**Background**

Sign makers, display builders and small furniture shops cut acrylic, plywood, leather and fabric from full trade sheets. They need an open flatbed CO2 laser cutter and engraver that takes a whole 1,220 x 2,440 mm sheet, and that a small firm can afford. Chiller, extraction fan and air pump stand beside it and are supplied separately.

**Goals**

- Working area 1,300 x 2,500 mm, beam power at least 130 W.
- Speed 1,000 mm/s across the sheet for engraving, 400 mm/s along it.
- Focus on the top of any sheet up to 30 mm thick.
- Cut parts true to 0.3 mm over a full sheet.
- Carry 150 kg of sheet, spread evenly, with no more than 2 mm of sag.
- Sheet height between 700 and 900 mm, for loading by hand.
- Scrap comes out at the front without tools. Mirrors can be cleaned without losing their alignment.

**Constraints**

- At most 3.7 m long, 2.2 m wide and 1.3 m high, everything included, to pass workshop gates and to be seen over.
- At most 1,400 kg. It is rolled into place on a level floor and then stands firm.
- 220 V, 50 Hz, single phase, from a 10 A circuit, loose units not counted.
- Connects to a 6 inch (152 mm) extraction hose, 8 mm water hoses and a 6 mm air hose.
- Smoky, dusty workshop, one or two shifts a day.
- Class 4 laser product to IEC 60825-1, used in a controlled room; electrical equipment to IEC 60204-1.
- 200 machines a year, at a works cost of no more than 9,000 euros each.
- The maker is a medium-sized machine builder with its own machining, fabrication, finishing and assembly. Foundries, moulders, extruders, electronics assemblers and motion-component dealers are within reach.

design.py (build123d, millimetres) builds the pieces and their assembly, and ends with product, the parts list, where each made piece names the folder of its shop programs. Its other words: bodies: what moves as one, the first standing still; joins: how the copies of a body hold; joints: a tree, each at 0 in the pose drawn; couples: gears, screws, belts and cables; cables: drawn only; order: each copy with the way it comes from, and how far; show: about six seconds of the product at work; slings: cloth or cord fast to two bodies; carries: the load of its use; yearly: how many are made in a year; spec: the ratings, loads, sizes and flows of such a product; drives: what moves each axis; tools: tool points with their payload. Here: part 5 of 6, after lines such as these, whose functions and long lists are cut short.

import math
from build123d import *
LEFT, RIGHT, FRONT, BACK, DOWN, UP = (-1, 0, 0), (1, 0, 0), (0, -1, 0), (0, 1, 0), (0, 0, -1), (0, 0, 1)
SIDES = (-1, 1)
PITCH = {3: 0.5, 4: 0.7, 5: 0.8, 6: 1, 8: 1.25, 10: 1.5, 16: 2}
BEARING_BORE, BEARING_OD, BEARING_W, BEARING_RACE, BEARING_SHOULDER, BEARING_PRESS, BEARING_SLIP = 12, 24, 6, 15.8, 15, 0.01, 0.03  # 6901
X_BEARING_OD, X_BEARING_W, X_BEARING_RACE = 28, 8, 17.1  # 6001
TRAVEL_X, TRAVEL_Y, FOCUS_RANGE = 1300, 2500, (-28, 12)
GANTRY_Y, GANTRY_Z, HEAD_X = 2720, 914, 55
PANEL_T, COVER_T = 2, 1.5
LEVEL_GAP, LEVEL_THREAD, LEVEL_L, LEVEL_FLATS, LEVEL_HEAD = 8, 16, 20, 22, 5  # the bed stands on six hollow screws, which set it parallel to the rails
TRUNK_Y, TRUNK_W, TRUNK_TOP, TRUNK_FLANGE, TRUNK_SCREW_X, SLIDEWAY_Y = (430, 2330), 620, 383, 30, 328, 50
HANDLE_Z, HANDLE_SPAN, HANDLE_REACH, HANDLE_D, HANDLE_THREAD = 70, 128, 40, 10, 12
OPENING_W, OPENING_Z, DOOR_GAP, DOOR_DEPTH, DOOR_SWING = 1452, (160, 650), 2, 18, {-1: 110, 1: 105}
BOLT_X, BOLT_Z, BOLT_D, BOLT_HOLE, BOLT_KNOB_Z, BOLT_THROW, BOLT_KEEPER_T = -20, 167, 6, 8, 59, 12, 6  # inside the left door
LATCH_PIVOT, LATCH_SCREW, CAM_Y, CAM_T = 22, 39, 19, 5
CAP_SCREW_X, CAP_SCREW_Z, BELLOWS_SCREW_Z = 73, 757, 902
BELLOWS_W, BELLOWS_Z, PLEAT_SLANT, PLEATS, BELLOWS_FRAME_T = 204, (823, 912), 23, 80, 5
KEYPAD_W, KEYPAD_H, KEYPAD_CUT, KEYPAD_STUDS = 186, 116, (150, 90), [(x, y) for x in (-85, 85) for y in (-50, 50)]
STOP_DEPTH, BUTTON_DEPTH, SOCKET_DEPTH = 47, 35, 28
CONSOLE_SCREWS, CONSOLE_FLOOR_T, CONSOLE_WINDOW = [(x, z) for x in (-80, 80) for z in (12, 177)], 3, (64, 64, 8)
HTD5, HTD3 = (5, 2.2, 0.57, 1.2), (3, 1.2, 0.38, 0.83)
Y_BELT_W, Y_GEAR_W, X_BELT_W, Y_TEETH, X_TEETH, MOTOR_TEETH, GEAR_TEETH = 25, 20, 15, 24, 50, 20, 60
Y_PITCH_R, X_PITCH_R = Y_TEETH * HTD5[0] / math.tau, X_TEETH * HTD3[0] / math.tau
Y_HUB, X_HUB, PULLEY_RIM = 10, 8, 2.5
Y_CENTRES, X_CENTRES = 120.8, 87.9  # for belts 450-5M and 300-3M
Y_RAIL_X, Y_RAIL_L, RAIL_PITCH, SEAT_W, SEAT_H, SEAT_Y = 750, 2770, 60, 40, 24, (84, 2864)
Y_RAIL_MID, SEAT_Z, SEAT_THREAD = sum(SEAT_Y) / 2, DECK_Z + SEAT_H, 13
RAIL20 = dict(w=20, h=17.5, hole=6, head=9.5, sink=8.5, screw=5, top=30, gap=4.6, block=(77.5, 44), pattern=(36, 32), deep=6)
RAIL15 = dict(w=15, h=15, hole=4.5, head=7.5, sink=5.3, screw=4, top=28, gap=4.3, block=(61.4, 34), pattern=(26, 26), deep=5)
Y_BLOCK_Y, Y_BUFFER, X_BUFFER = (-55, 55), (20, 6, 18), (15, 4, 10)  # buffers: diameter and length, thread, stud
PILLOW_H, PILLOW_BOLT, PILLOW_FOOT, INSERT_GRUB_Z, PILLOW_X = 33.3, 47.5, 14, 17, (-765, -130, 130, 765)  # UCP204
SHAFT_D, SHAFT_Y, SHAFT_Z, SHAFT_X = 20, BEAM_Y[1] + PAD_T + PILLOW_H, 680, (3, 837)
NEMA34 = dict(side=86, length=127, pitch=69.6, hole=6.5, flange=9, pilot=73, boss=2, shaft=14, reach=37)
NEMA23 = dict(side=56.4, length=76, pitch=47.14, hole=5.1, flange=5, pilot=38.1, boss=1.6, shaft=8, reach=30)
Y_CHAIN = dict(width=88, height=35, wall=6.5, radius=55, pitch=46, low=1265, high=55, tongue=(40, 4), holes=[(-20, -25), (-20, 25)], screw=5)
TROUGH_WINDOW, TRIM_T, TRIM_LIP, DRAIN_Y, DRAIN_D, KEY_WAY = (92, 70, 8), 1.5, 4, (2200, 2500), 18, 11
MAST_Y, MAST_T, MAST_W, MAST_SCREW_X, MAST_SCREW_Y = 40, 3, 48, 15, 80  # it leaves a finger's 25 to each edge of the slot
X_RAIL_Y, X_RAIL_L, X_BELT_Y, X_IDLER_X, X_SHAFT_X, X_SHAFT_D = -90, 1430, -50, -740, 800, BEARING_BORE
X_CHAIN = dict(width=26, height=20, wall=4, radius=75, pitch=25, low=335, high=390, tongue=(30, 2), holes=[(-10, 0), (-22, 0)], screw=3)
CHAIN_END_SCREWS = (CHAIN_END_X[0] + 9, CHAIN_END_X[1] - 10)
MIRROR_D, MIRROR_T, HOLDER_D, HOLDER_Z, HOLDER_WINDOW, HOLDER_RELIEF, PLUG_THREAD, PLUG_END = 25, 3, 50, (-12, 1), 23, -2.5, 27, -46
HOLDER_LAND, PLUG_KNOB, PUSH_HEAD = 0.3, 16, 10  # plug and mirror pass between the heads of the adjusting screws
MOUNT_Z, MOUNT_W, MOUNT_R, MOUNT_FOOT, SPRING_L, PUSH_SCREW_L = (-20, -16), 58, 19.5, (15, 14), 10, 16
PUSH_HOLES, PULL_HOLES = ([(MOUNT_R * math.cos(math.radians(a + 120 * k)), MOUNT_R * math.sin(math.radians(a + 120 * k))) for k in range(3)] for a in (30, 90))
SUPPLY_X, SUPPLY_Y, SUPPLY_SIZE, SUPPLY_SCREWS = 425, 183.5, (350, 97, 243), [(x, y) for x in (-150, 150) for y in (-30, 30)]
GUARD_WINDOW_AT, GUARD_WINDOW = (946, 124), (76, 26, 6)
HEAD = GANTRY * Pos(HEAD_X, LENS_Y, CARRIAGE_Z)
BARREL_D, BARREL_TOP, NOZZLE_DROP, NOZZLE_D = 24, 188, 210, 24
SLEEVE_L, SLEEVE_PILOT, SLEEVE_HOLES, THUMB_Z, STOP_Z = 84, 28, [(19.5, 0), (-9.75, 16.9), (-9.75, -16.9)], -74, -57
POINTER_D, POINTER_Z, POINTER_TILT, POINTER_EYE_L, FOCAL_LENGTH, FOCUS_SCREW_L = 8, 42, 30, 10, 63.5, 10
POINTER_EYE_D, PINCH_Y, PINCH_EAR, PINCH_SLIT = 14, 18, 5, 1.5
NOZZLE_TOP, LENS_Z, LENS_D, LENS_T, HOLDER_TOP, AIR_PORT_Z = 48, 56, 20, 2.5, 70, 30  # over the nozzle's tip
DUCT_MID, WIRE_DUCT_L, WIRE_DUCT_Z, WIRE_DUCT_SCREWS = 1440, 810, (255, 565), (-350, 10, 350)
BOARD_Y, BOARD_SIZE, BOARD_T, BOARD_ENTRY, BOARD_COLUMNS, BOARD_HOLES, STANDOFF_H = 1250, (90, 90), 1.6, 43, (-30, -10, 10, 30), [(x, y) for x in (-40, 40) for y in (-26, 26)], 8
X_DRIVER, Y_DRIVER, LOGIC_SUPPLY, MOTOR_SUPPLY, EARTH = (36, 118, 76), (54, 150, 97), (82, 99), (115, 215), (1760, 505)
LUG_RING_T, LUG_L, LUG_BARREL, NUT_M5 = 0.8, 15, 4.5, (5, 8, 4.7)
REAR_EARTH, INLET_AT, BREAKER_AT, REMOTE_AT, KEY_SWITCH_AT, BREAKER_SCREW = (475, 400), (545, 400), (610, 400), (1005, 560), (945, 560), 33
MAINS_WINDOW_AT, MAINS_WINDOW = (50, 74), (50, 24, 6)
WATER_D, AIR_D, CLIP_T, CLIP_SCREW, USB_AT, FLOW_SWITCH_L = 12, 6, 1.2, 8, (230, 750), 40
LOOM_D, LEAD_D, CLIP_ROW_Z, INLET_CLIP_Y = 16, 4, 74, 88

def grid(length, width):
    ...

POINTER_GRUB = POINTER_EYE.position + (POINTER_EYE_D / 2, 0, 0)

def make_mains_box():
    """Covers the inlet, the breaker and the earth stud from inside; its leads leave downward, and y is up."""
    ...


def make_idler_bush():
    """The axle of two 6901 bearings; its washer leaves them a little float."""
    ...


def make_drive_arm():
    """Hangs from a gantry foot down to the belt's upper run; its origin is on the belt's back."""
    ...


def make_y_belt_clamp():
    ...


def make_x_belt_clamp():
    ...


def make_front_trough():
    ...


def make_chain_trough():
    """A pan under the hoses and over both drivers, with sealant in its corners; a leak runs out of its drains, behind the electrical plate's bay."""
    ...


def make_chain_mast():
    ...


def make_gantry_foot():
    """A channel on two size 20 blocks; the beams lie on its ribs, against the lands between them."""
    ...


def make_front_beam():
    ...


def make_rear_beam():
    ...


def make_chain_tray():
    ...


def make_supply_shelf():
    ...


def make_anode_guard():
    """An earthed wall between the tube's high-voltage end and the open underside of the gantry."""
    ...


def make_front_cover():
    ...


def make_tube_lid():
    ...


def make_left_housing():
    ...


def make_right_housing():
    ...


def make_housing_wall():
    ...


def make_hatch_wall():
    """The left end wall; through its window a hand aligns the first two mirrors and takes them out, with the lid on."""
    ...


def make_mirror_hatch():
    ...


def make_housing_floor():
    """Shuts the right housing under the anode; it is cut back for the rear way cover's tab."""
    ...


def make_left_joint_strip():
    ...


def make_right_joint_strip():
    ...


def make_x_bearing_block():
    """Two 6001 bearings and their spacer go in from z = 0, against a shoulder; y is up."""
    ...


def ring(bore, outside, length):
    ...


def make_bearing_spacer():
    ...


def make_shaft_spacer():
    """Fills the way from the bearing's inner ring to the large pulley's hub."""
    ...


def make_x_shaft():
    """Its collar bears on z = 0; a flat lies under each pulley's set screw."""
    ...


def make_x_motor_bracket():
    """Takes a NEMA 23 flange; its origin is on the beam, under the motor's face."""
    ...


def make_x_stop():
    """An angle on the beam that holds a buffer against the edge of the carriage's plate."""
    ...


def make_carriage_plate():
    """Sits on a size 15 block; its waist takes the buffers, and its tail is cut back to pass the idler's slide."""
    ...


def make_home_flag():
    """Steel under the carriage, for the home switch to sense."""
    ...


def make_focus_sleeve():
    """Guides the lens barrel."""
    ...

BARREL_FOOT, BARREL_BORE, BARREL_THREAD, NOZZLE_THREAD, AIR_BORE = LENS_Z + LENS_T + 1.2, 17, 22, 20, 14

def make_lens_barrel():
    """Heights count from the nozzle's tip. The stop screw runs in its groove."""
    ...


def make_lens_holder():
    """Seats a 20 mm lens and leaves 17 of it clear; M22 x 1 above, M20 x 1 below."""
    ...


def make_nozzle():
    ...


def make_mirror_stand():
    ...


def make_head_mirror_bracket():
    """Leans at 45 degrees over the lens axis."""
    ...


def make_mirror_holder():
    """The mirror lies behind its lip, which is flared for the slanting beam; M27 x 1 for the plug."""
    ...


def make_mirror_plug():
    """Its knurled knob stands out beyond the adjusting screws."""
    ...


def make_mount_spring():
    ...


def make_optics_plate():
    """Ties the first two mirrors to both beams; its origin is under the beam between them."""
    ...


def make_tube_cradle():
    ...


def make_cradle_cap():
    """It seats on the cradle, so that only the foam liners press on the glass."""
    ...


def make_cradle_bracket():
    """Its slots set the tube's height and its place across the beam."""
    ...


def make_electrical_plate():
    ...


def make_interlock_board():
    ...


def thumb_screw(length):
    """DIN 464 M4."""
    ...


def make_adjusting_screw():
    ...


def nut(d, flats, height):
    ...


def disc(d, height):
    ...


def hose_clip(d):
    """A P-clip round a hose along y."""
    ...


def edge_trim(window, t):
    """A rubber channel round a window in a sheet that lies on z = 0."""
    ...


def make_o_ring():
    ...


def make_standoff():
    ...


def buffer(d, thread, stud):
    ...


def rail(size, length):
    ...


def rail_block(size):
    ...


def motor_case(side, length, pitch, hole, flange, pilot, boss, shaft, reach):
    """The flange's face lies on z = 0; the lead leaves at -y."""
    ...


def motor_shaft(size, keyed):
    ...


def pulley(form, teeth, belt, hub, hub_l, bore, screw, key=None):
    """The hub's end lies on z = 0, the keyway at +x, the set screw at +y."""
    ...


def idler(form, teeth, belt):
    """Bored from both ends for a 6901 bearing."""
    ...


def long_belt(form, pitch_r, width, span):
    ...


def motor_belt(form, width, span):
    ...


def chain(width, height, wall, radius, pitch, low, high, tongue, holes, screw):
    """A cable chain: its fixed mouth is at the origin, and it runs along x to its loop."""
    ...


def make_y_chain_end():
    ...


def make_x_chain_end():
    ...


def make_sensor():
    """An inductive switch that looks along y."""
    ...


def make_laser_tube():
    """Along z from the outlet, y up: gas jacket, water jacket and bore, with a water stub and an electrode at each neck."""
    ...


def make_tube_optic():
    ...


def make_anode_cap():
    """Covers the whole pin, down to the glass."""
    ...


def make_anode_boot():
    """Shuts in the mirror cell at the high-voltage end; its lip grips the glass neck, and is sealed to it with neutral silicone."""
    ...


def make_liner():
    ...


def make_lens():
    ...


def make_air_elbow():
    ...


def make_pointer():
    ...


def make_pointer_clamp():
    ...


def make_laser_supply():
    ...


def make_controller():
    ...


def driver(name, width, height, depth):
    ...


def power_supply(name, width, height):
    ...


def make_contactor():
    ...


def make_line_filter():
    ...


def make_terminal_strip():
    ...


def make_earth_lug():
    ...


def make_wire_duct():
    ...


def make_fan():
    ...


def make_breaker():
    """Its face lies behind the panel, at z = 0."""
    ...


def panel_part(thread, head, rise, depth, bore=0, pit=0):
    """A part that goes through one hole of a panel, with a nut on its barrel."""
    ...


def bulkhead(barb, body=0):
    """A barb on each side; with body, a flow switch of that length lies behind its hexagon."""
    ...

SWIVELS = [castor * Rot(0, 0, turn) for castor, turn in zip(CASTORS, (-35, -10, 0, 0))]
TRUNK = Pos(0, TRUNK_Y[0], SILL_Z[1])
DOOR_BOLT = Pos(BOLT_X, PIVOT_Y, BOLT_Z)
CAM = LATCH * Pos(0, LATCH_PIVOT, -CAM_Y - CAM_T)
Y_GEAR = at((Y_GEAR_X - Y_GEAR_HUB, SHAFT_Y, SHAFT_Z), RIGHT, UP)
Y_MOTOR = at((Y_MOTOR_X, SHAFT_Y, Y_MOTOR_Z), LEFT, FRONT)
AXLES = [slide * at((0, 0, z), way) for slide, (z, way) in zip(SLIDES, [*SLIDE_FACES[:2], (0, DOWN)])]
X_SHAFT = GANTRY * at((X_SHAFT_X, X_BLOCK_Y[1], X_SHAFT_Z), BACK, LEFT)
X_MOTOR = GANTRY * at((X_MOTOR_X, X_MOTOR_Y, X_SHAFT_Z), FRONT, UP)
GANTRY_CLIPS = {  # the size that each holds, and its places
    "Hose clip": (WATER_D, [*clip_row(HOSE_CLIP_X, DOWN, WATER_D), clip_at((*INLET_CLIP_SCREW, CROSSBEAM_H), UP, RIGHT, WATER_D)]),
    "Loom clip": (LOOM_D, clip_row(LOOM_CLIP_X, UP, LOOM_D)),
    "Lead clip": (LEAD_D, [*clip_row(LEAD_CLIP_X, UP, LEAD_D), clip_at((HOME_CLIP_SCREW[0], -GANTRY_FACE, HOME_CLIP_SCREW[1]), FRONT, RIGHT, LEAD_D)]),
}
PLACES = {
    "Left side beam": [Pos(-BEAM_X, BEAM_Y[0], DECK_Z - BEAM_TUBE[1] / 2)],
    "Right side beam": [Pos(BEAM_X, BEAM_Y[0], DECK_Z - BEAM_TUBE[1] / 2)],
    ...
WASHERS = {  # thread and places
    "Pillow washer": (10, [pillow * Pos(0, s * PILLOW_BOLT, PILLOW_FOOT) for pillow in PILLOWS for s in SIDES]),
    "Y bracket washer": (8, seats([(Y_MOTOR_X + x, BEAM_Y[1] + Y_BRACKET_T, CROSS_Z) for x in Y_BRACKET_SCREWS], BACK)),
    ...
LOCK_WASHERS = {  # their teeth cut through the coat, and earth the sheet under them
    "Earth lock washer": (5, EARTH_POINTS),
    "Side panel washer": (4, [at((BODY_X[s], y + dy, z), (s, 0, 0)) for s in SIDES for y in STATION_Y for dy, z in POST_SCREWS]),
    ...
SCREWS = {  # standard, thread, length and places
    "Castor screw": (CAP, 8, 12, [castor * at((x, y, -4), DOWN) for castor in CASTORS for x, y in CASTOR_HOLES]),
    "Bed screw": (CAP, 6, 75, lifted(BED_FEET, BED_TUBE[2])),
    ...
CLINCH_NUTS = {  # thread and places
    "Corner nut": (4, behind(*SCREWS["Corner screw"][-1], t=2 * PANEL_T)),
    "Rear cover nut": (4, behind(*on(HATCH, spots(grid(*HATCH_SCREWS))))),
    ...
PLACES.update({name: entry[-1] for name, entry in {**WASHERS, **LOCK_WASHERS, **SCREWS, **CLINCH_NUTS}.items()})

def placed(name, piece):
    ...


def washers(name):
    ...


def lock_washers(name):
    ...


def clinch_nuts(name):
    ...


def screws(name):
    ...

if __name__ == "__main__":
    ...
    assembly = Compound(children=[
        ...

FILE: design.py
        *placed("Idler bush", make_idler_bush()),  # Idler bush
        *placed("Idler inner ring", ring(BEARING_BORE, BEARING_RACE, BEARING_W)),  # Idler inner ring
        *placed("Idler outer ring", ring(BEARING_RACE + 0.2, BEARING_OD, BEARING_W)),  # Idler outer ring
        *placed("Y idler", idler(HTD5, Y_TEETH, Y_BELT_W)),  # Y idler
        *placed("X idler", idler(HTD3, X_TEETH, X_BELT_W)),  # X idler
        *placed("Drive arm", make_drive_arm()),  # Drive arm
        *placed("Y belt clamp", make_y_belt_clamp()),  # Y belt clamp
        *placed("Y home switch", make_sensor()),  # Y home switch
        *placed("Front trough", make_front_trough()),  # Front trough
        *placed("Chain trough", make_chain_trough()),  # Chain trough
        *placed("Trough trim", edge_trim(TROUGH_WINDOW, PANEL_T)),  # Trough trim
        *placed("Y chain", chain(**Y_CHAIN)),  # Y chain
        *placed("Y chain nut", nut(*NUT_M5)),  # Y chain nut
        *placed("Y chain end", make_y_chain_end()),  # Y chain end
        *placed("Chain mast", make_chain_mast()),  # Chain mast
        *placed("Gantry foot", make_gantry_foot()),  # Gantry foot
        *placed("Front beam", make_front_beam()),  # Front beam
        *placed("Rear beam", make_rear_beam()),  # Rear beam
        *placed("Chain tray", make_chain_tray()),  # Chain tray
        *placed("Supply shelf", make_supply_shelf()),  # Supply shelf
        *placed("Anode guard", make_anode_guard()),  # Anode guard
        *placed("Guard trim", edge_trim(GUARD_WINDOW, COVER_T)),  # Guard trim
        *placed("Hose clip", hose_clip(WATER_D)),  # Hose clip
        *placed("Loom clip", hose_clip(LOOM_D)),  # Loom clip
        *placed("Lead clip", hose_clip(LEAD_D)),  # Lead clip
        *placed("Laser supply", make_laser_supply()),  # Laser supply
        *placed("Lid switch", make_sensor()),  # Lid switch
        *placed("Front cover", make_front_cover()),  # Front cover
        *placed("Tube lid", make_tube_lid()),  # Tube lid
        *placed("Left housing", make_left_housing()),  # Left housing
        *placed("Right housing", make_right_housing()),  # Right housing
        *placed("Housing wall", make_housing_wall()),  # Housing wall
        *placed("Housing floor", make_housing_floor()),  # Housing floor
        *placed("Hatch wall", make_hatch_wall()),  # Hatch wall
        *placed("Mirror hatch", make_mirror_hatch()),  # Mirror hatch
        *placed("Left joint strip", make_left_joint_strip()),  # Left joint strip
        *placed("Right joint strip", make_right_joint_strip()),  # Right joint strip
        *placed("X rail", rail(RAIL15, X_RAIL_L)),  # X rail
        *placed("X block", rail_block(RAIL15)),  # X block
        *placed("X stop", make_x_stop()),  # X stop
        *placed("X buffer", buffer(*X_BUFFER)),  # X buffer
        *placed("X buffer nut", nut(4, 7, 5)),  # X buffer nut
        *placed("X bearing block", make_x_bearing_block()),  # X bearing block
        *placed("X shaft inner ring", ring(BEARING_BORE, X_BEARING_RACE, X_BEARING_W)),  # X shaft inner ring
        *placed("X shaft outer ring", ring(X_BEARING_RACE + 0.2, X_BEARING_OD, X_BEARING_W)),  # X shaft outer ring
        *placed("Bearing spacer", make_bearing_spacer()),  # Bearing spacer
        *placed("Shaft spacer", make_shaft_spacer()),  # Shaft spacer
        *placed("X shaft", make_x_shaft()),  # X shaft
        *placed("X drive pulley", pulley(HTD3, X_TEETH, X_BELT_W, 22, X_HUB, X_SHAFT_D, 4)),  # X drive pulley
        *placed("X large pulley", pulley(HTD3, GEAR_TEETH, X_BELT_W, 22, X_HUB, X_SHAFT_D, 4)),  # X large pulley
        *placed("X motor pulley", pulley(HTD3, MOTOR_TEETH, X_BELT_W, 16, X_HUB, NEMA23["shaft"], 4)),  # X motor pulley
        *placed("X motor", motor_case(**NEMA23)),  # X motor
        *placed("X motor shaft", motor_shaft(NEMA23, keyed=False)),  # X motor shaft
        *placed("X motor bracket", make_x_motor_bracket()),  # X motor bracket
        *placed("X motor belt", motor_belt(HTD3, X_BELT_W, X_CENTRES)),  # X motor belt
        *placed("X belt", long_belt(HTD3, X_PITCH_R, X_BELT_W, X_SHAFT_X - X_IDLER_X)),  # X belt
        *placed("X home switch", make_sensor()),  # X home switch
        *placed("X chain", chain(**X_CHAIN)),  # X chain
        *placed("X chain end", make_x_chain_end()),  # X chain end
        *placed("Carriage plate", make_carriage_plate()),  # Carriage plate
        *placed("Home flag", make_home_flag()),  # Home flag
        *placed("X belt clamp", make_x_belt_clamp()),  # X belt clamp
        *placed("Focus sleeve", make_focus_sleeve()),  # Focus sleeve
        *placed("Focus thumb screw", thumb_screw(FOCUS_SCREW_L)),  # Focus thumb screw
        *placed("Pointer clamp", make_pointer_clamp()),  # Pointer clamp
        *placed("Pointer", make_pointer()),  # Pointer
        *placed("Lens barrel", make_lens_barrel()),  # Lens barrel
        *placed("Lens holder", make_lens_holder()),  # Lens holder
        *placed("Lens", make_lens()),  # Lens
        *placed("O-ring", make_o_ring()),  # O-ring
        *placed("Nozzle", make_nozzle()),  # Nozzle
        *placed("Air elbow", make_air_elbow()),  # Air elbow
        *placed("Optics plate", make_optics_plate()),  # Optics plate
        *placed("Mirror stand", make_mirror_stand()),  # Mirror stand
        *placed("Head mirror bracket", make_head_mirror_bracket()),  # Head mirror bracket
        *placed("Mirror holder", make_mirror_holder()),  # Mirror holder
        *placed("Mirror", disc(MIRROR_D, MIRROR_T)),  # Mirror
        *placed("Mirror plug", make_mirror_plug()),  # Mirror plug
        *placed("Adjusting screw", make_adjusting_screw()),  # Adjusting screw
        *placed("Lock nut", nut(4, 7, 2)),  # Lock nut
        *placed("Mount spring", make_mount_spring()),  # Mount spring
        *placed("Laser tube", make_laser_tube()),  # Laser tube
        *placed("Tube optic", make_tube_optic()),  # Tube optic
        *placed("Anode cap", make_anode_cap()),  # Anode cap
        *placed("Anode boot", make_anode_boot()),  # Anode boot
        *placed("Tube cradle", make_tube_cradle()),  # Tube cradle
        *placed("Cradle cap", make_cradle_cap()),  # Cradle cap
        *placed("Cradle bracket", make_cradle_bracket()),  # Cradle bracket
        *placed("Liner", make_liner()),  # Liner
        *placed("Electrical plate", make_electrical_plate()),  # Electrical plate
        *placed("Controller", make_controller()),  # Controller
        *placed("X driver", driver("X driver", *X_DRIVER)),  # X driver
        *placed("Y driver", driver("Y driver", *Y_DRIVER)),  # Y driver
        *placed("Logic supply", power_supply("Logic supply", *LOGIC_SUPPLY)),  # Logic supply
        *placed("Motor supply", power_supply("Motor supply", *MOTOR_SUPPLY)),  # Motor supply
        *placed("Contactor", make_contactor()),  # Contactor
        *placed("Line filter", make_line_filter()),  # Line filter
        *placed("Terminal strip", make_terminal_strip()),  # Terminal strip
        *placed("Wire duct", make_wire_duct()),  # Wire duct
        *placed("Standoff", make_standoff()),  # Standoff
        *placed("Interlock board", make_interlock_board()),  # Interlock board
        *placed("Earth nut", nut(*NUT_M5)),  # Earth nut
        *placed("Earth lug", make_earth_lug()),  # Earth lug
        *placed("Fan", make_fan()),  # Fan
        *placed("Fan nut", nut(4, 7, 5)),  # Fan nut
        *placed("Breaker", make_breaker()),  # Breaker
        *placed("Mains box", make_mains_box()),  # Mains box
        *placed("Mains box trim", edge_trim(MAINS_WINDOW, COVER_T)),  # Mains box trim
        *placed("Mains inlet", panel_part(30, 38, 14, SOCKET_DEPTH, 24, 10)),  # Mains inlet
        *placed("Inlet nut", nut(30, 36, 4)),  # Inlet nut
        *placed("Remote socket", panel_part(16, 19, 8, SOCKET_DEPTH, 12, 6)),  # Remote socket
        *placed("Key switch", panel_part(22, 28, 8, BUTTON_DEPTH, 8, 6)),  # Key switch
        *placed("Water inlet", bulkhead(8)),  # Water inlet
        *placed("Flow switch", bulkhead(8, FLOW_SWITCH_L)),  # Flow switch
        *placed("Air inlet", bulkhead(6)),  # Air inlet
        *placed("Panel nut", nut(16, 19, 2.5)),  # Panel nut
        *placed("Water clip", hose_clip(WATER_D)),  # Water clip
        *placed("Air clip", hose_clip(AIR_D)),  # Air clip
        *placed("USB socket", panel_part(22, 26, 3, SOCKET_DEPTH, 14, 9)),  # USB socket
        *washers("Pillow washer"),  # Pillow washer
        *washers("Y bracket washer"),  # Y bracket washer
        *washers("Axle washer"),  # Axle washer
        *washers("Slide washer"),  # Slide washer
        *washers("Drive arm washer"),  # Drive arm washer
        *washers("X bracket washer"),  # X bracket washer
        *washers("Stand washer"),  # Stand washer
        *washers("Cradle washer"),  # Cradle washer
        *washers("Cradle foot washer"),  # Cradle foot washer
        *washers("Cam washer"),  # Cam washer
        *lock_washers("Earth lock washer"),  # Earth lock washer
        *lock_washers("Side panel washer"),  # Side panel washer
        *lock_washers("Side cover washer"),  # Side cover washer
        *lock_washers("Mains box washer"),  # Mains box washer
        *lock_washers("Housing washer"),  # Housing washer
        *lock_washers("Mirror hatch washer"),  # Mirror hatch washer
        *lock_washers("Front cover washer"),  # Front cover washer
        *lock_washers("Lid washer"),  # Lid washer
        *screws("Castor screw"),  # Castor screw
        *screws("Bed screw"),  # Bed screw
        *screws("Hopper screw"),  # Hopper screw
        *screws("Trunk screw"),  # Trunk screw
        *screws("Handle screw"),  # Handle screw
        *screws("Side panel screw"),  # Side panel screw
        *screws("Corner screw"),  # Corner screw
        *screws("Side cover screw"),  # Side cover screw
        *screws("Rear cover screw"),  # Rear cover screw
        *screws("Deck screw"),  # Deck screw
        *screws("End cap screw"),  # End cap screw
        *screws("Bellows screw"),  # Bellows screw
        *screws("Bellows tab screw"),  # Bellows tab screw
        *screws("Latch screw"),  # Latch screw
        *screws("Cam screw"),  # Cam screw
        *screws("Catch screw"),  # Catch screw
        *screws("Door switch screw"),  # Door switch screw
        *screws("Arm screw"),  # Arm screw
        *screws("Console screw"),  # Console screw
        *screws("Y rail screw"),  # Y rail screw
        *screws("Y stop screw"),  # Y stop screw
        *screws("Pillow screw"),  # Pillow screw
        *screws("Insert grub screw"),  # Insert grub screw
        *screws("Y grub screw"),  # Y grub screw
        *screws("Y motor grub screw"),  # Y motor grub screw
        *screws("Y motor screw"),  # Y motor screw
        *screws("Y bracket screw"),  # Y bracket screw
        *screws("Axle screw"),  # Axle screw
        *screws("Slide screw"),  # Slide screw
        *screws("Tension block screw"),  # Tension block screw
        *screws("Jack screw"),  # Jack screw
        *screws("Y home screw"),  # Y home screw
        *screws("Trough screw"),  # Trough screw
        *screws("Y chain screw"),  # Y chain screw
        *screws("Foot screw"),  # Foot screw
        *screws("Drive arm screw"),  # Drive arm screw
        *screws("Y clamp screw"),  # Y clamp screw
        *screws("Beam screw"),  # Beam screw
        *screws("Mast screw"),  # Mast screw
        *screws("Y chain end screw"),  # Y chain end screw
        *screws("Chain tray screw"),  # Chain tray screw
        *screws("Shelf screw"),  # Shelf screw
        *screws("Guard screw"),  # Guard screw
        *screws("Gantry clip screw"),  # Gantry clip screw
        *screws("Supply screw"),  # Supply screw
        *screws("Lid switch screw"),  # Lid switch screw
        *screws("Housing screw"),  # Housing screw
        *screws("Mirror hatch screw"),  # Mirror hatch screw
        *screws("Front cover screw"),  # Front cover screw
        *screws("Lid screw"),  # Lid screw
        *screws("X rail screw"),  # X rail screw
        *screws("X stop screw"),  # X stop screw
        *screws("Bearing block screw"),  # Bearing block screw
        *screws("Keeper screw"),  # Keeper screw
        *screws("X grub screw"),  # X grub screw
        *screws("X motor grub screw"),  # X motor grub screw
        *screws("X motor screw"),  # X motor screw
        *screws("X bracket screw"),  # X bracket screw
        *screws("X home screw"),  # X home screw
        *screws("X chain screw"),  # X chain screw
        *screws("X chain end screw"),  # X chain end screw
        *screws("Flag screw"),  # Flag screw
        *screws("Carriage screw"),  # Carriage screw
        *screws("X clamp screw"),  # X clamp screw
        *screws("Sleeve screw"),  # Sleeve screw
        *screws("Stop screw"),  # Stop screw
        *screws("Pinch screw"),  # Pinch screw
        *screws("Pointer grub screw"),  # Pointer grub screw
        *screws("Head bracket screw"),  # Head bracket screw
        *screws("Optics plate screw"),  # Optics plate screw
        *screws("Stand screw"),  # Stand screw
        *screws("Spring screw"),  # Spring screw
        *screws("Cradle screw"),  # Cradle screw
        *screws("Cradle foot screw"),  # Cradle foot screw
        *screws("Cradle cap screw"),  # Cradle cap screw
        *screws("Plate screw"),  # Plate screw
        *screws("Unit screw"),  # Unit screw
        *screws("Board screw"),  # Board screw
        *screws("Earth stud"),  # Earth stud
        *screws("Fan screw"),  # Fan screw
        *screws("Clip screw"),  # Clip screw
        *screws("Breaker screw"),  # Breaker screw
        *screws("Mains box screw"),  # Mains box screw
        *clinch_nuts("Corner nut"),  # Corner nut
        *clinch_nuts("Rear cover nut"),  # Rear cover nut
        *clinch_nuts("Console nut"),  # Console nut
        *clinch_nuts("Mains box nut"),  # Mains box nut
        *clinch_nuts("Mirror hatch nut"),  # Mirror hatch nut
        *clinch_nuts("Front cover nut"),  # Front cover nut
        *clinch_nuts("Lid nut"),  # Lid nut
        *clinch_nuts("X chain nut"),  # X chain nut
        *clinch_nuts("Lid switch nut"),  # Lid switch nut
    ])


# Pieces

GREY, BLUE, STEEL, SHEET, ALUMINIUM = "#c9c8c6 paint", "#0a78b8 paint", "mild steel S235", "steel DC01", "aluminium 6061-T6"
BLACK_ANODISED, ZINC, BLACK = "black anodised aluminium", "zinc steel", "black plastic"
FRAME = ["Front sill", "Middle sill", "Rear sill", "End tie", "Middle tie", "Foot plate", "Leg", "Bay leg", "Left side beam", "Right side beam", "End cross member",
         "Middle cross member", "Drive cross member", "Left strut", "Right strut", "Post", "Rail seat", "Left end plate", "Bearing pad", "Right end plate", "Switch pad"]


def made(material, finish, *names):
    return {name: {"folder": name.lower().replace(" ", "_"), "material": material, "finish": finish} for name in names}


def thread(d, mouth, way, length, male=False, pitch=None):
    end = Vector(mouth) + Vector(way) * length
    return {"male": male, "d": d, "pitch": pitch or PITCH[d], "from": list(mouth), "to": list(end)}


def bought(what, material, finish, grams, *threads):
    return {"bought": what, "material": material, "finish": finish, "grams": grams, **({"threads": list(threads)} if threads else {})}


def block_threads(size):
    return [thread(size["screw"], (x, y, size["top"]), DOWN, size["deep"]) for x, y in grid(*size["pattern"])]


def bought_pulley(what, grams, screw, hub_l, bore, hub):
    return bought(f"timing pulley HTD {what}, bore {bore}", "aluminium", "aluminium", grams, thread(screw, (0, hub / 2, hub_l / 2), FRONT, (hub - bore) / 2))


def belt(what, grams):
    return {**bought(f"timing belt HTD {what}", "rubber", "black rubber", grams), "flexible": True}


def barrel_thread(d, pitch):
    return thread(d, (0, 0, 0), DOWN, 14, male=True, pitch=pitch)


def panel_nut(d, pitch, flats, height, grams):
    return bought(f"thin panel nut M{d}x{pitch}, hexagon {flats}, {height} thick, brass", "brass", "nickel", grams, thread(d, (0, 0, 0), UP, height, pitch=pitch))


def knurled(length, head, grams):
    return bought(f"knurled thumb screw M4 x {length}, {head}", "stainless steel 303", "stainless steel", grams, thread(4, (0, 0, 0), DOWN, length, male=True))


def trim(sheet, grams):
    return {**bought(f"rubber edge trim for {sheet} mm sheet", "rubber EPDM", "black rubber", grams), "flexible": True}


def p_clip(d, grams):
    return bought(f"nylon P-clip {d} mm, 10 wide, M4, black", "PA6", BLACK, grams)


CASTOR, PILLOW = "swivel castor, top plate 110 x 76, 75 x 32 nylon, 400 kg", "pillow block UCP204, shaft 20, insert with one grub screw"
Y_GUIDE, X_GUIDE = f"profile rail and carriage 20, standard, {Y_RAIL_L} long, 17.8 kN", f"profile rail and carriage 15, standard, {X_RAIL_L} long, 11.4 kN"
Y_STEPPER, X_STEPPER = "three-phase stepper motor NEMA 34, 86 x 127, 6.8 N m, 5.2 A", "three-phase stepper motor NEMA 23, 56 x 76, 1.5 N m, 5.8 A"
Y_CARRIER, X_CARRIER = "cable chain 25 x 75, radius 55, with end brackets", "cable chain 15 x 18, radius 75, with end brackets"
KEYPAD_NAME, STOP_NAME = "controller keypad with 3.5 inch display, 24 V 2 W", "emergency stop button 22 mm, low 40 mm head, twist release, 1 NC"
LATCH_NAME, TUBE_NAME = "flush swing-handle cabinet latch 28 x 90, with key lock", "sealed CO2 laser tube 150 W, 80 x 1800, water-cooled"
SWITCH_NAME, BOLT_NAME = "inductive proximity switch 18 x 18, 24 V, 5 mm", "weld-on drop bolt 6 x 90, with a detent at both ends of its throw"
BELLOWS_NAME = "way cover bellows 204 x 89, 80 pleats of 0.2 coated fabric on 40 PVC stiffeners, closed length 145"

PIECES = {
    **made(STEEL, GREY, *FRAME, "Bed end", "Bed side", "Blade carrier", "Carrier tube", "Exhaust duct", "Hinge lug", "Arm stub", "Arm knee", "Arm flange", "Bolt keeper", "Cap doubler"),
    **made(SHEET, GREY, "Hopper end", "Hopper side", "Trunk floor", "Trunk hood", "Trunk end", "Front panel", "Rear panel", "Left front side", "Left rear side", "Right front side",
           "Right rear side", "Front cap", "Console shell", "Console floor", "Console cheek", "Console back", "Chain tray", "Tube lid", "Left housing", "Right housing", "Housing wall", "Left joint strip", "Right joint strip",
           "Rear cap", "Rear cover", "Hatch wall", "Mirror hatch", "Housing floor"),
    **made(SHEET, BLUE, "Left door", "Right door", "Side cover", "Front cover"),
    **made("galvanised steel DX51D", ZINC, "Debris tray", "Chain trough", "Supply shelf", "Front trough", "Anode guard", "Mains box"),
    **made(STEEL, ZINC, "Electrical plate", "Latch cam", "Y motor bracket", "X motor bracket", "Drive arm", "Chain mast", "Mirror stand", "Head mirror bracket", "Cradle bracket",
           "Idler slide", "Y stop", "X stop", "Home flag"),
    **made("steel C45", "bright steel", "Left half shaft", "Right half shaft", "X shaft", "Idler bush", "Bearing spacer", "Shaft spacer"),
    **made("aluminium 6063-T6", "aluminium", "Front beam", "Rear beam"),
    **made("aluminium 6063-T6", BLACK_ANODISED, "Blade"),
    **made(ALUMINIUM, "aluminium", "Gantry foot", "Tension block", "Y belt clamp", "X belt clamp", "X bearing block", "Optics plate"),
    **made(ALUMINIUM, BLACK_ANODISED, "Carriage plate", "Focus sleeve", "Lens barrel", "Lens holder", "Nozzle", "Mirror holder"),
    **made("brass C360", "brass", "Mirror plug"),
    **made("phenolic laminate", "#5a3420 plastic", "Tube cradle", "Cradle cap"),
    **made("spring steel", "bright steel", "Mount spring"),
    **made("FR4", "green", "Interlock board"),
    **{name: {"bought": f"{standard} M{d}x{length}"} for name, (standard, d, length, _) in SCREWS.items()},
    **{name: {"bought": f"ISO7089 M{d}"} for name, (d, _) in WASHERS.items()},
    **{name: bought(f"serrated lock washer DIN6798 A M{d}", "spring steel", ZINC, 0.2) for name, (d, _) in LOCK_WASHERS.items()},
    **{name: {"bought": f"CLINCH M{d}"} for name, (d, _) in CLINCH_NUTS.items()},
    **{name: {"bought": "BEARING 6901"} for name in ("Idler inner ring", "Idler outer ring")},
    **{name: {"bought": "BEARING 6001"} for name in ("X shaft inner ring", "X shaft outer ring")},
    "Foot nut": {"bought": "ISO4032 M16"},
    "Keypad nut": {"bought": "ISO4032 M3"},
    "Earth nut": {"bought": "ISO4032 M5"},
    "Y chain nut": {"bought": "ISO4032 M5"},
    "Y buffer nut": {"bought": "ISO4032 M6"},
    "X buffer nut": {"bought": "ISO10511 M4"},
    "Fan nut": {"bought": "ISO10511 M4"},
    "Earth lug": bought("crimp ring terminal M5, 2.5 mm2", "copper", "nickel", 1.5),
    "Lock nut": {"bought": "ISO4035 M4"},
    "Door washer": {"bought": "NYLON M6"},
    "Hinge screw": bought("shoulder screw 6 x 10, M5, ISO 7379, 12.9", "alloy steel 12.9", "blackened steel", 5.9, thread(5, (0, 0, -2.4), DOWN, 7.1, male=True)),
    "O-ring": {"bought": "ORING 17x1.5"},
    "Key": bought("parallel key DIN6885 A 6 x 6 x 20, steel C45", "steel C45", "bright steel", 5.3),
    "Standoff": bought("male-female hexagon standoff M3 x 8 + 6, 5.5 across flats, brass", "brass", "brass", 1.8, thread(3, (0, 0, 0), DOWN, 6, male=True), thread(3, (0, 0, STANDOFF_H), DOWN, 6)),
    "Focus thumb screw": knurled(FOCUS_SCREW_L, "with collar, head 16 x 9.5", 9),
    "Adjusting screw": knurled(PUSH_SCREW_L, f"slim head {PUSH_HEAD} x {PUSH_HEAD}", 7.7),
    "Bed leveller": bought("hollow levelling screw M16 x 20, bore 6.6, hexagon 22", "steel", ZINC, 41, thread(LEVEL_THREAD, (0, 0, -LEVEL_HEAD), DOWN, LEVEL_L, male=True)),
    "Tray handle": bought("bow handle 10 x 128, M5", "aluminium", "aluminium", 40, *[thread(5, (s * HANDLE_SPAN / 2, 0, 0), UP, HANDLE_THREAD) for s in SIDES]),
    "Switch nut": panel_nut(22, 1.5, 27, 3, 6),
    "Panel nut": panel_nut(16, 1, 19, 2.5, 2.6),
    "Inlet nut": panel_nut(30, 1.5, 36, 4, 14),
    "Levelling foot": bought("levelling foot M16 x 98, fixed steel base 80, 800 kg", "steel", ZINC, 300, thread(16, (0, 0, 30), UP, 98, male=True)),
    "Castor fork": bought(CASTOR, "steel", ZINC, 550),
    "Castor yoke": bought(CASTOR, "steel", ZINC, 270),
    "Castor wheel": bought(CASTOR, "PA6", BLACK, 150),
    "Front bellows": bought(BELLOWS_NAME + ", drawn out", "fabric", "black fabric", 1400, *[thread(4, (s * CAP_SCREW_X, 0, BELLOWS_SCREW_Z - BELLOWS_Z[0]), BACK, BELLOWS_FRAME_T) for s in SIDES]),
    "Latch body": bought(LATCH_NAME, "zinc", "chrome", 110, *[thread(3, (0, s * LATCH_SCREW, 0), UP, 4) for s in SIDES]),
    "Latch handle": bought(LATCH_NAME, "zinc", "chrome", 26, thread(4, (0, 0, 0.3 - CAM_Y - CAM_T), UP, 10)),
    "Bolt guide": bought(BOLT_NAME, "steel", BLUE, 95),
    "Door bolt": bought(BOLT_NAME, "stainless steel", "stainless steel", 24),
    "Magnetic catch": bought("magnetic catch 46 x 14, 40 N", "ABS", "white plastic", 20),
    "Label": bought("self-adhesive warning label 140 x 200", "PVC", "#e8a818 plastic", 7),
    "Keypad": bought(KEYPAD_NAME, "ABS", "#55585a plastic", 280, *[thread(3, (x, y, 0), DOWN, 8, male=True) for x, y in KEYPAD_STUDS]),
    "Display": bought(KEYPAD_NAME, "glass", "#5f7a72 plastic", 6),
    "Keys": bought(KEYPAD_NAME, "PET", "#34383a plastic", 9),
    "Stop button body": bought(STOP_NAME, "PA6", "chrome", 31, barrel_thread(22, 1.5)),
    "Stop button head": bought(STOP_NAME, "PA6", "red plastic", 14),
    "Push button": bought("momentary metal push button 22 mm, 1 NO, 250 V 5 A", "stainless steel", "stainless steel", 32, barrel_thread(22, 1.5)),
    "Laser button": bought("latching metal push button 22 mm, 1 NO, 250 V 5 A, ring lit at 24 V", "stainless steel", "stainless steel", 32, barrel_thread(22, 1.5)),
    "Console trim": trim(CONSOLE_FLOOR_T, 6),
    "Trough trim": trim(PANEL_T, 7),
    "Guard trim": trim(COVER_T, 4),
    "Mains box trim": trim(COVER_T, 3),
    "Water clip": p_clip(WATER_D, 0.95),
    "Air clip": p_clip(AIR_D, 0.65),
    "Hose clip": p_clip(WATER_D, 0.95),
    "Loom clip": p_clip(LOOM_D, 1.15),
    "Lead clip": p_clip(LEAD_D, 0.55),
    "Y rail": bought(Y_GUIDE, "bearing steel", "ground steel", 6130),
    "Y block": bought(Y_GUIDE, "bearing steel", "ground steel", 300, *block_threads(RAIL20)),
    "X rail": bought(X_GUIDE, "bearing steel", "ground steel", 2080),
    "X block": bought(X_GUIDE, "bearing steel", "ground steel", 180, *block_threads(RAIL15)),
    "Y buffer": bought("rubber buffer 20 x 20 M6, one stud", "rubber", "black rubber", 16, thread(6, (0, 0, 0), DOWN, Y_BUFFER[2], male=True)),
    "X buffer": bought("rubber buffer 15 x 15 M4, one stud", "rubber", "black rubber", 6, thread(4, (0, 0, 0), DOWN, X_BUFFER[2], male=True)),
    "Coupling": bought("rigid clamp coupling 20 x 42 x 65", "steel", "blackened steel", 520),
    "Pillow block": bought(PILLOW, "cast iron", "green paint", 590),
    "Pillow insert": bought(PILLOW, "bearing steel 100Cr6", "bright steel", 72, thread(6, (0, 16, INSERT_GRUB_Z), FRONT, 6)),
    "Y drive pulley": bought_pulley("5M, 24 teeth, 25 mm belt, keyway", 70, 5, Y_HUB, SHAFT_D, 32),
    "Y large pulley": bought_pulley("5M, 60 teeth, 20 mm belt, keyway", 460, 5, Y_HUB, SHAFT_D, 40),
    "Y motor pulley": bought_pulley("5M, 20 teeth, 20 mm belt, keyway", 48, 5, Y_HUB, NEMA34["shaft"], 26),
    "X drive pulley": bought_pulley("3M, 50 teeth, 15 mm belt", 95, 4, X_HUB, X_SHAFT_D, 22),
    "X large pulley": bought_pulley("3M, 60 teeth, 15 mm belt", 135, 4, X_HUB, X_SHAFT_D, 22),
    "X motor pulley": bought_pulley("3M, 20 teeth, 15 mm belt", 15, 4, X_HUB, NEMA23["shaft"], 16),
    "Y idler": bought("timing idler HTD 5M, 24 teeth, 25 mm belt, for two 6901 bearings", "aluminium", "aluminium", 52),
    "X idler": bought("timing idler HTD 3M, 50 teeth, 15 mm belt, for two 6901 bearings", "aluminium", "aluminium", 85),
    "Y belt": belt("5M, 25 wide, open, steel cords, 5670 long", 580),
    "X belt": belt("3M, 15 wide, open, steel cords, 3230 long", 110),
    "Y motor belt": belt("5M, 20 wide, endless, 450 long, 90 teeth", 32),
    "X motor belt": belt("3M, 15 wide, endless, 300 long, 100 teeth", 10),
    "Y motor": bought(Y_STEPPER, "steel", "black paint", 3700),
    "Y motor shaft": bought(Y_STEPPER, "steel", "bright steel", 190),
    "X motor": bought(X_STEPPER, "steel", "black paint", 1060),
    "X motor shaft": bought(X_STEPPER, "steel", "bright steel", 37),
    "Y home switch": bought(SWITCH_NAME + ", NPN, for Y", "PBT", "#e07818 plastic", 25),
    "X home switch": bought(SWITCH_NAME + ", NPN, for X", "PBT", "#e07818 plastic", 25),
    "Lid switch": bought(SWITCH_NAME + ", two-wire", "PBT", "#e07818 plastic", 25),
    "Door switch": bought(SWITCH_NAME + ", two-wire, for a door", "PBT", "#e07818 plastic", 25),
    "Y chain": bought(Y_CARRIER, "PA6-GF30", BLACK, 2100),
    "Y chain end": bought(Y_CARRIER, "PA6-GF30", BLACK, 90, *[thread(5, (s * MAST_SCREW_X, 0, 10), BACK, 15) for s in SIDES]),
    "X chain": bought(X_CARRIER, "PA6-GF30", BLACK, 260),
    "X chain end": bought(X_CARRIER, "steel", ZINC, 28, *[thread(3, (x, 0, 0), DOWN, 4) for x in CHAIN_END_SCREWS]),
    "Laser tube": bought(TUBE_NAME, "glass", "clear", 3700),
    "Tube optic": bought(TUBE_NAME, "aluminium", "aluminium", 47),
    "Anode cap": bought("high-voltage terminal cap, 50 kV", "silicone", "red rubber", 6),
    "Anode boot": bought("high-voltage end cap with neck lip for a 40 mm mirror cell, 50 kV", "silicone", "red rubber", 24),
    "Liner": bought("self-adhesive closed-cell EPDM foam strip 16 x 5, firm", "foam", "black rubber", 2),
    "Mirror": bought("gold-coated silicon mirror 25 x 3", "silicon", "gold", 3.4),
    "Lens": bought("zinc selenide lens 20, focal length 63.5", "glass", "#e0a020 plastic", 4.3),
    "Air elbow": bought("push-in elbow M5, 6 mm tube", "PBT", "#2060c0 plastic", 6, thread(5, (0, 0, 0), DOWN, 4, male=True)),
    "Pointer clamp": bought("adjustable pointer holder for a 24 mm nozzle and an 8 mm module", "aluminium", BLACK_ANODISED, 11,
                            thread(3, (-PINCH_SLIT / 2, PINCH_Y, POINTER_Z), LEFT, PINCH_EAR - PINCH_SLIT / 2), thread(3, POINTER_GRUB, LEFT, (POINTER_EYE_D - POINTER_D) / 2)),
    "Pointer": bought("red laser pointer module 8 mm, 24 V, 5 mW", "brass", "brass", 9),
    "Laser supply": bought("CO2 laser power supply 150 W, 220 V 900 W, 40 kV, with its fan", "aluminium", "#2858a8 paint", 4200, *[thread(4, (x, y, 0), UP, 10) for x, y in SUPPLY_SCREWS]),
    "Controller": bought("DSP laser motion controller, USB, 24 V 12 W", "steel", "black paint", 520),
    "X driver": bought("three-phase stepper driver for NEMA 23, 48 V, 8 A", "aluminium", "black paint", 300),
    "Y driver": bought("three-phase stepper driver for NEMA 34, 48 V, 8 A", "aluminium", "black paint", 600),
    "Logic supply": bought("enclosed power supply 220 V to 24 V 2.2 A 50 W, fused", "aluminium", "aluminium", 230),
    "Motor supply": bought("enclosed power supply 220 V to 48 V 7.3 A 350 W, fused", "aluminium", "aluminium", 760),
    "Contactor": bought("contactor 3-pole 12 A, coil 24 V 5 W with suppressor", "PA6", "#d8d8d0 plastic", 480),
    "Line filter": bought("mains line filter 250 V 10 A", "steel", ZINC, 220),
    "Terminal strip": bought("terminal strip, 8 ways, 450 V 20 A", "PA6", "#b8b8b0 plastic", 60),
    "Wire duct": bought(f"slotted wiring duct 60 x 45, {WIRE_DUCT_L} long", "PVC", "#8c9094 plastic", 240),
    "Fan": bought("fan 120 x 25, 24 V 3 W", "PBT", BLACK, 160),
    "Breaker": bought("two-pole circuit breaker 250 V 10 A, panel mounting", "PA6", "white plastic", 220, *[thread(3, (0, s * BREAKER_SCREW, 0), DOWN, 8) for s in SIDES]),
    "Mains inlet": bought("round mains inlet, 3-pole, 250 V 25 A", "zinc", "chrome", 70, barrel_thread(30, 1.5)),
    "Remote socket": bought("round socket 16 mm, 2-pole, with shorting plug", "zinc", "chrome", 14, barrel_thread(16, 1)),
    "Key switch": bought("key switch 22 mm, 1 NO, 250 V 5 A, key comes out only when off", "zinc", "chrome", 55, barrel_thread(22, 1.5)),
    "USB socket": bought("USB panel socket 22 mm", "PA6", BLACK, 14, barrel_thread(22, 1.5)),
    "Water inlet": bought("bulkhead hose fitting M16 x 1, 8 mm barbs", "brass", "brass", 48, barrel_thread(16, 1)),
    "Flow switch": bought("water flow switch, reed contact, bulkhead M16 x 1, 8 mm barbs", "brass", "brass", 160, barrel_thread(16, 1)),
    "Air inlet": bought("bulkhead hose fitting M16 x 1, 6 mm", "brass", "brass", 44, barrel_thread(16, 1)),
}
PIECES["Rear bellows"] = {**PIECES["Front bellows"], "bought": BELLOWS_NAME + ", pushed together"}

PIECES["Lens barrel"]["threads"] = [thread(BARREL_THREAD, (0, 0, BARREL_FOOT), UP, HOLDER_TOP - 2 - BARREL_FOOT, True, 1)]
PIECES["Lens holder"]["threads"] = [thread(BARREL_THREAD, (0, 0, HOLDER_TOP), DOWN, 8.5, False, 1), thread(NOZZLE_THREAD, (0, 0, NOZZLE_TOP - 2), DOWN, 6, True, 1)]
PIECES["Nozzle"]["threads"] = [thread(NOZZLE_THREAD, (0, 0, NOZZLE_TOP), DOWN, 9, False, 1), thread(5, (NOZZLE_D / 2, 0, AIR_PORT_Z), LEFT, 5)]
PIECES["Mirror holder"]["threads"] = [thread(PLUG_THREAD, (0, 0, HOLDER_Z[0]), UP, 7.5, False, 1), *[thread(3, (x, y, HOLDER_Z[0]), UP, HOLDER_Z[1] - HOLDER_Z[0]) for x, y in PULL_HOLES]]
PIECES["Mirror plug"]["threads"] = [thread(PLUG_THREAD, (0, 0, HOLDER_Z[0]), UP, 7, True, 1)]


# Bodies and joins

def each(name, share=0, shares=1):
    """The copies of a piece, or one of several equal shares of them."""
    count = len(PLACES[name]) // shares
    return [f"{name}-{share * count + k + 1}" for k in range(count)]


def every(*names):
    return [copy for name in names for copy in each(name)]


def joined(how, ones, others):
    """One to one, or evenly shared out where one list is the longer."""
    ones, others = (each(side) if isinstance(side, str) else side for side in (ones, others))
    count = max(len(ones), len(others))
    return [[ones[k * len(ones) // count], others[k * len(others) // count], how] for k in range(count)]


def idler_wheel(k):
    return [every("Y idler", "X idler")[k], *each("Idler outer ring", k, 3)]


IDLER_FIXTURE = ["Idler slide", "Tension block", "Idler bush", "Idler inner ring", "Axle washer", "Axle screw", "Slide washer", "Slide screw", "Tension block screw", "Jack screw"]
MOUNT = ["Mirror holder", "Mirror", "Mirror plug", "Lock nut", "Adjusting screw", "Mount spring", "Spring screw"]
BODIES = {
    "frame": ["Front sill-1"],
    "gantry": every("Y block", "Gantry foot", "Foot screw", "Drive arm", "Drive arm washer", "Drive arm screw", "Y belt clamp", "Y clamp screw", "Front beam", "Rear beam", "Beam screw", "Chain mast", "Mast screw",
                    "Y chain end", "Y chain end screw", "Chain tray", "Chain tray screw", "Supply shelf", "Shelf screw", "Laser supply", "Supply screw", "Lid switch", "Lid switch screw",
                    "Front cover", "Front cover screw", "Tube lid", "Lid screw", "Left housing", "Right housing", "Housing wall", "Left joint strip", "Right joint strip", "Housing screw",
                    "Bellows tab screw", "X rail", "X rail screw", "X buffer", "X bearing block", "Bearing block screw", "X shaft outer ring", "Bearing spacer", "Keeper screw", "X motor",
                    "X motor screw", "X motor bracket", "X bracket washer", "X bracket screw", "X motor belt", "X belt", "X home switch", "X home screw", "X chain", "X chain screw",
                    "Optics plate", "Optics plate screw", "Mirror stand", "Stand washer", "Stand screw", "Laser tube", "Tube optic", "Anode cap", "Tube cradle", "Cradle cap", "Liner",
                    "Cradle bracket", "Cradle washer", "Cradle screw", "Cradle foot washer", "Cradle foot screw", "Cradle cap screw", "Anode boot", "X stop", "X buffer nut", "X stop screw",
                    "X chain nut", "Lid switch nut", "Housing washer", "Front cover washer", "Front cover nut", "Lid washer", "Lid nut", "Hatch wall", "Housing floor",
                    "Mirror hatch", "Mirror hatch washer", "Mirror hatch screw", "Mirror hatch nut", "Anode guard", "Guard trim", "Guard screw", *GANTRY_CLIPS, "Gantry clip screw")
    + [copy for name in ("Earth stud", "Earth lock washer", "Earth nut") for copy in each(name, 2, 3)] + each("Earth lug")[-1:]
    + [copy for name in IDLER_FIXTURE for copy in each(name, 2, 3)] + [copy for name in MOUNT for k in (0, 1) for copy in each(name, k, 3)],
    "carriage": every("X block", "Carriage plate", "Carriage screw", "X belt clamp", "X clamp screw", "X chain end", "X chain end screw", "Focus sleeve", "Sleeve screw", "Focus thumb screw",
                      "Stop screw", "Home flag", "Flag screw", "Head mirror bracket", "Head bracket screw") + [copy for name in MOUNT for copy in each(name, 2, 3)],
    "barrel": every("Lens barrel", "Lens holder", "Lens", "O-ring", "Nozzle", "Air elbow", "Pointer clamp", "Pinch screw", "Pointer", "Pointer grub screw"),
    "cross shaft": every("Left half shaft", "Right half shaft", "Coupling", "Key", "Pillow insert", "Insert grub screw", "Y drive pulley", "Y large pulley", "Y grub screw"),
    "y rotor": every("Y motor shaft", "Y motor pulley", "Y motor grub screw"),
    "x shaft": every("X shaft", "X shaft inner ring", "Shaft spacer", "X drive pulley", "X large pulley", "X grub screw"),
    "x rotor": every("X motor shaft", "X motor pulley", "X motor grub screw"),
    "left idler": idler_wheel(0),
    "right idler": idler_wheel(1),
    "x idler": idler_wheel(2),
    "left door": every("Left door", "Bolt guide"),
    "door bolt": ["Door bolt-1"],
    "right door": every("Right door", "Latch body", "Latch screw"),
    "latch": every("Latch handle", "Latch cam", "Cam washer", "Cam screw"),
    "tray": every("Debris tray", "Tray handle", "Handle screw"),
    **{f"swivel {k + 1}": [yoke] for k, yoke in enumerate(each("Castor yoke"))},
    **{f"wheel {k + 1}": [wheel] for k, wheel in enumerate(each("Castor wheel"))},
}

SILLS, SIDE_BEAMS = every("Front sill", "Middle sill", "Rear sill"), every("Left side beam", "Right side beam")
LEGS = [each("Leg")[:4], ["Leg-5", *each("Bay leg"), "Leg-6"]]
TIES = [[each("End tie", k, 2)[0], f"Middle tie-{k + 1}", each("End tie", k, 2)[1]] for k in (0, 1)]
CROSS_MEMBERS = every("End cross member", "Middle cross member", "Drive cross member")
STRIPS, END_WALLS = every("Left joint strip", "Right joint strip"), every("Hatch wall", "Housing wall")
JOINS = [
    # MIG fillet welds
    *[join for k, struts in enumerate(("Left strut", "Right strut")) for ones, others in (
        (TIES[k], SILLS[:3]), (TIES[k], SILLS[1:]), (each("Foot plate", k, 2), TIES[k]), (LEGS[k], SILLS), (LEGS[k], [SIDE_BEAMS[k]]), (CROSS_MEMBERS, [SIDE_BEAMS[k]]),
        (struts, LEGS[k]), (struts, each("Post", k, 2)), (SILLS, each("Post", k, 2)), (every("Blade carrier", "Carrier tube", "Bed end"), [f"Bed side-{k + 1}"]))
      for join in joined("weld", ones, others)],
    *joined("weld", "Rail seat", SIDE_BEAMS), *joined("weld", every("Left end plate", "Right end plate"), SIDE_BEAMS),
    *joined("weld", "Bearing pad", [LEGS[0][3], "Drive cross member-1", "Drive cross member-1", LEGS[1][3]]),
    *joined("weld", "Switch pad", "Front sill"),
    *joined("weld", every("Hinge lug", "Bolt keeper"), "Front panel"), *joined("weld", "Cap doubler", "Rear panel"), *joined("weld", "Bolt guide", "Left door"),
    *joined("weld", ["Arm stub-1"], "Arm flange"), *joined("weld", "Arm stub", "Arm knee"), *joined("weld", ["Arm stub-2"], "Console floor"),
    # Stitch welds, one between each two blades
    *joined("weld", each("Blade carrier")[::3], "Bed end"), *joined("weld", each("Blade carrier")[1:3], "Carrier tube"),
    # TIG seams on sheet
    *[[end, side, "weld"] for k in (0, 1) for end in each("Hopper end", k, 2) for side in each("Hopper side", k, 2)],
    *joined("weld", "Trunk end", every("Trunk hood", "Exhaust duct")), *joined("weld", every("Console floor", "Console cheek"), "Console shell"), *joined("weld", "Console cheek", "Console floor"),
    *joined("weld", END_WALLS, every("Left housing", "Right housing")), *joined("weld", "Housing floor", every("Right housing", "Housing wall")),
    # Spot welds
    *joined("weld", "Trunk hood", "Trunk floor"), *joined("weld", STRIPS, every("Left housing", "Right housing")),
    # Self-clinching nuts
    *joined("press", "Corner nut", 2 * every("Front panel", "Rear panel")), *joined("press", "Rear cover nut", "Rear panel"), *joined("press", "Console nut", 2 * every("Console floor", "Console shell")),
    *joined("press", "Front cover nut", STRIPS), *joined("press", "Lid nut", STRIPS), *joined("press", "X chain nut", "Chain tray"), *joined("press", "Lid switch nut", "Supply shelf"),
    *joined("press", "Mains box nut", "Mains box"), *joined("press", "Mirror hatch nut", "Hatch wall"),
    # Bearings: pressed into the idlers, and bonded to the X shaft with retaining compound
    *joined("press", "Idler outer ring", every("Y idler", "X idler")), *joined("glue", "X shaft inner ring", "X shaft"),
    *joined("clamp", "Coupling", every("Left half shaft", "Right half shaft")),
    *joined("rests", "Blade", ["Blade carrier-2"]), *joined("rests", "Blade", ["Blade carrier-3"]), *joined("rests", "Blade", ["Blade carrier-1"]), *joined("rests", "Blade", ["Blade carrier-4"]),
    *joined("glue", "Liner", every("Tube cradle", "Cradle cap")), *joined("glue", "Label", "Front panel"), *joined("clamp", "Pointer clamp", "Nozzle"),
    *joined("press", "Anode cap", "Laser tube"), *joined("press", "Anode boot", ["Tube optic-2"]), *joined("glue", "Tube optic", "Laser tube"), *joined("clamp", "Liner", "Laser tube"),
]


# Joints

def joint(name, kind, on_body, moves, place, way, **more):
    return {"name": name, "type": kind, "on": on_body, "moves": moves, "at": list(place.position), "axis": list(way), **more}


X_RANGE = [s * TRAVEL_X / 2 - HEAD_X for s in SIDES]
# Mirror holders, tube cradles, idler slides, motor brackets and levelling feet are set once and locked by their screws or nuts; they and the buttons have no joints
UNBOLTED = {"latch": 90, "right door": 100, "door bolt": BOLT_THROW}
JOINTS = [
    joint("y", "slide", "frame", "gantry", Pos(0, GANTRY_Y, SEAT_Z), BACK, range=[-TRAVEL_Y, 0]),
    joint("x", "slide", "gantry", "carriage", PLACES["X block"][0], RIGHT, range=X_RANGE),
    joint("focus", "slide", "carriage", "barrel", HEAD * Pos(0, 0, THUMB_Z), UP, range=list(FOCUS_RANGE), holds_by=["Focus thumb screw-1", "Lens barrel-1"]),
    joint("cross shaft", "hinge", "frame", "cross shaft", Y_GEAR, RIGHT),
    joint("y rotor", "hinge", "frame", "y rotor", Y_MOTOR, RIGHT),
    joint("left idler", "hinge", "frame", "left idler", AXLES[0], RIGHT),
    joint("right idler", "hinge", "frame", "right idler", AXLES[1], RIGHT),
    joint("x shaft", "hinge", "gantry", "x shaft", X_SHAFT, BACK),
    joint("x rotor", "hinge", "gantry", "x rotor", X_MOTOR, BACK),
    joint("x idler", "hinge", "gantry", "x idler", AXLES[2], BACK),
    joint("right door", "hinge", "frame", "right door", PLACES["Right door"][0], UP, range=[0, DOOR_SWING[1]], after={"latch": 90}, holds_by=["Magnetic catch-2", "Right door-1"]),
    joint("left door", "hinge", "frame", "left door", PLACES["Left door"][0], DOWN, range=[0, DOOR_SWING[-1]], after=UNBOLTED, holds_by=["Magnetic catch-1", "Left door-1"]),
    joint("door bolt", "slide", "left door", "door bolt", DOOR_BOLT, UP, range=[0, BOLT_THROW], after={"latch": 90, "right door": 100}, holds_by=["Bolt guide-1", "Door bolt-1"]),
    joint("latch", "hinge", "right door", "latch", CAM, BACK, range=[0, 90], holds_by=["Latch body-1", "Latch handle-1"]),
    joint("tray", "slide", "frame", "tray", TRUNK, FRONT, range=[0, TRUNK_Y[1] - TRUNK_Y[0]], after={**UNBOLTED, "left door": 100}, comes_out=True),
    *[joint(f"swivel {k + 1}", "hinge", "frame", f"swivel {k + 1}", place, UP) for k, place in enumerate(SWIVELS)],
    *[joint(f"wheel {k + 1}", "hinge", f"swivel {k + 1}", f"wheel {k + 1}", place, Plane(place).z_dir) for k, place in enumerate(PLACES["Castor wheel"])],
]
COUPLES = [
    {"follows": "cross shaft", "drive": "y", "between": ["Y drive pulley-2", "Y belt clamp-2"], "belt": "Y belt-2"},
    {"follows": "y rotor", "drive": "cross shaft", "between": ["Y motor pulley-1", "Y large pulley-1"], "belt": "Y motor belt-1"},
    {"follows": "left idler", "drive": "cross shaft", "between": ["Y idler-1", "Y drive pulley-1"], "belt": "Y belt-1"},
    {"follows": "right idler", "drive": "cross shaft", "between": ["Y idler-2", "Y drive pulley-2"], "belt": "Y belt-2"},
    {"follows": "x shaft", "drive": "x", "between": ["X drive pulley-1", "X belt clamp-1"], "belt": "X belt-1"},
    {"follows": "x rotor", "drive": "x shaft", "between": ["X motor pulley-1", "X large pulley-1"], "belt": "X motor belt-1"},
    {"follows": "x idler", "drive": "x shaft", "between": ["X idler-1", "X drive pulley-1"], "belt": "X belt-1"},
]


# Order of assembly

def copies(batch):
    """A piece's name stands for all of its copies."""
    return each(batch) if isinstance(batch, str) and batch in PLACES else [batch] if isinstance(batch, str) else batch


def first(batch):
    return [{"put": copies(batch)}]


def put(way, travel, *batches):
    return [{"put": copies(batch), "from": list(way), "travel": travel} for batch in batches]


def steer(batch, *moves):
    return [{"put": copies(batch), "path": [list(move) for move in moves]}]


def way_of(copy):
    name, number = copy.rsplit("-", 1)
    return tuple(round(v, 4) + 0.0 for v in Plane(PLACES[name][int(number) - 1]).z_dir)


def drive(*batches, travel=None):
    """Each copy comes in along its own axis; a screw from a little more than its length away."""
    steps = []
    for batch in map(copies, batches):
        name = batch[0].rsplit("-", 1)[0]
        length = travel or (SCREWS[name][2] + 12 if name in SCREWS else 30)
        for way in dict.fromkeys(map(way_of, batch)):
            steps += put(way, length, [copy for copy in batch if way_of(copy) == way])
    return steps


def wind(*batches):
    return [{"put": [copy], "in_place": "wound"} for batch in batches for copy in copies(batch)]


def group(name, *steps):
    return [{"group": name, "steps": [step for run in steps for step in run]}]


def opposite(way):
    return [-v + 0.0 for v in way]


def idler_unit(k):
    def own(name):
        return each(name, k, 3)
    out, wheel = way_of(own("Idler bush")[0]), idler_wheel(k)[0]
    near, far = zip(own("Idler inner ring"), own("Idler outer ring"))
    return group(f"idler {k + 1}", first(wheel), put(opposite(out), 40, list(near)), put(out, 40, list(far)), put(opposite(out), 60, own("Idler bush"), own("Idler slide")),
                 drive(own("Axle washer"), own("Axle screw")))


def idler_screws(k):
    return put(UP, 250, f"@idler {k + 1}", each("Tension block", k, 3)) + drive(*[each(name, k, 3) for name in ("Tension block screw", "Slide washer", "Slide screw", "Jack screw")])


def mirror_unit(k):
    def own(name):
        return each(name, k, 3)
    back = opposite(way_of(own("Mirror holder")[0]))
    return group(f"mirror {k + 1}", first(own("Mirror holder")), put(back, 60, own("Mirror"), own("Mirror plug")), put(back, 100, every("Mirror stand", "Head mirror bracket")[k]),
                 drive(own("Lock nut"), own("Adjusting screw"), own("Mount spring"), own("Spring screw")))
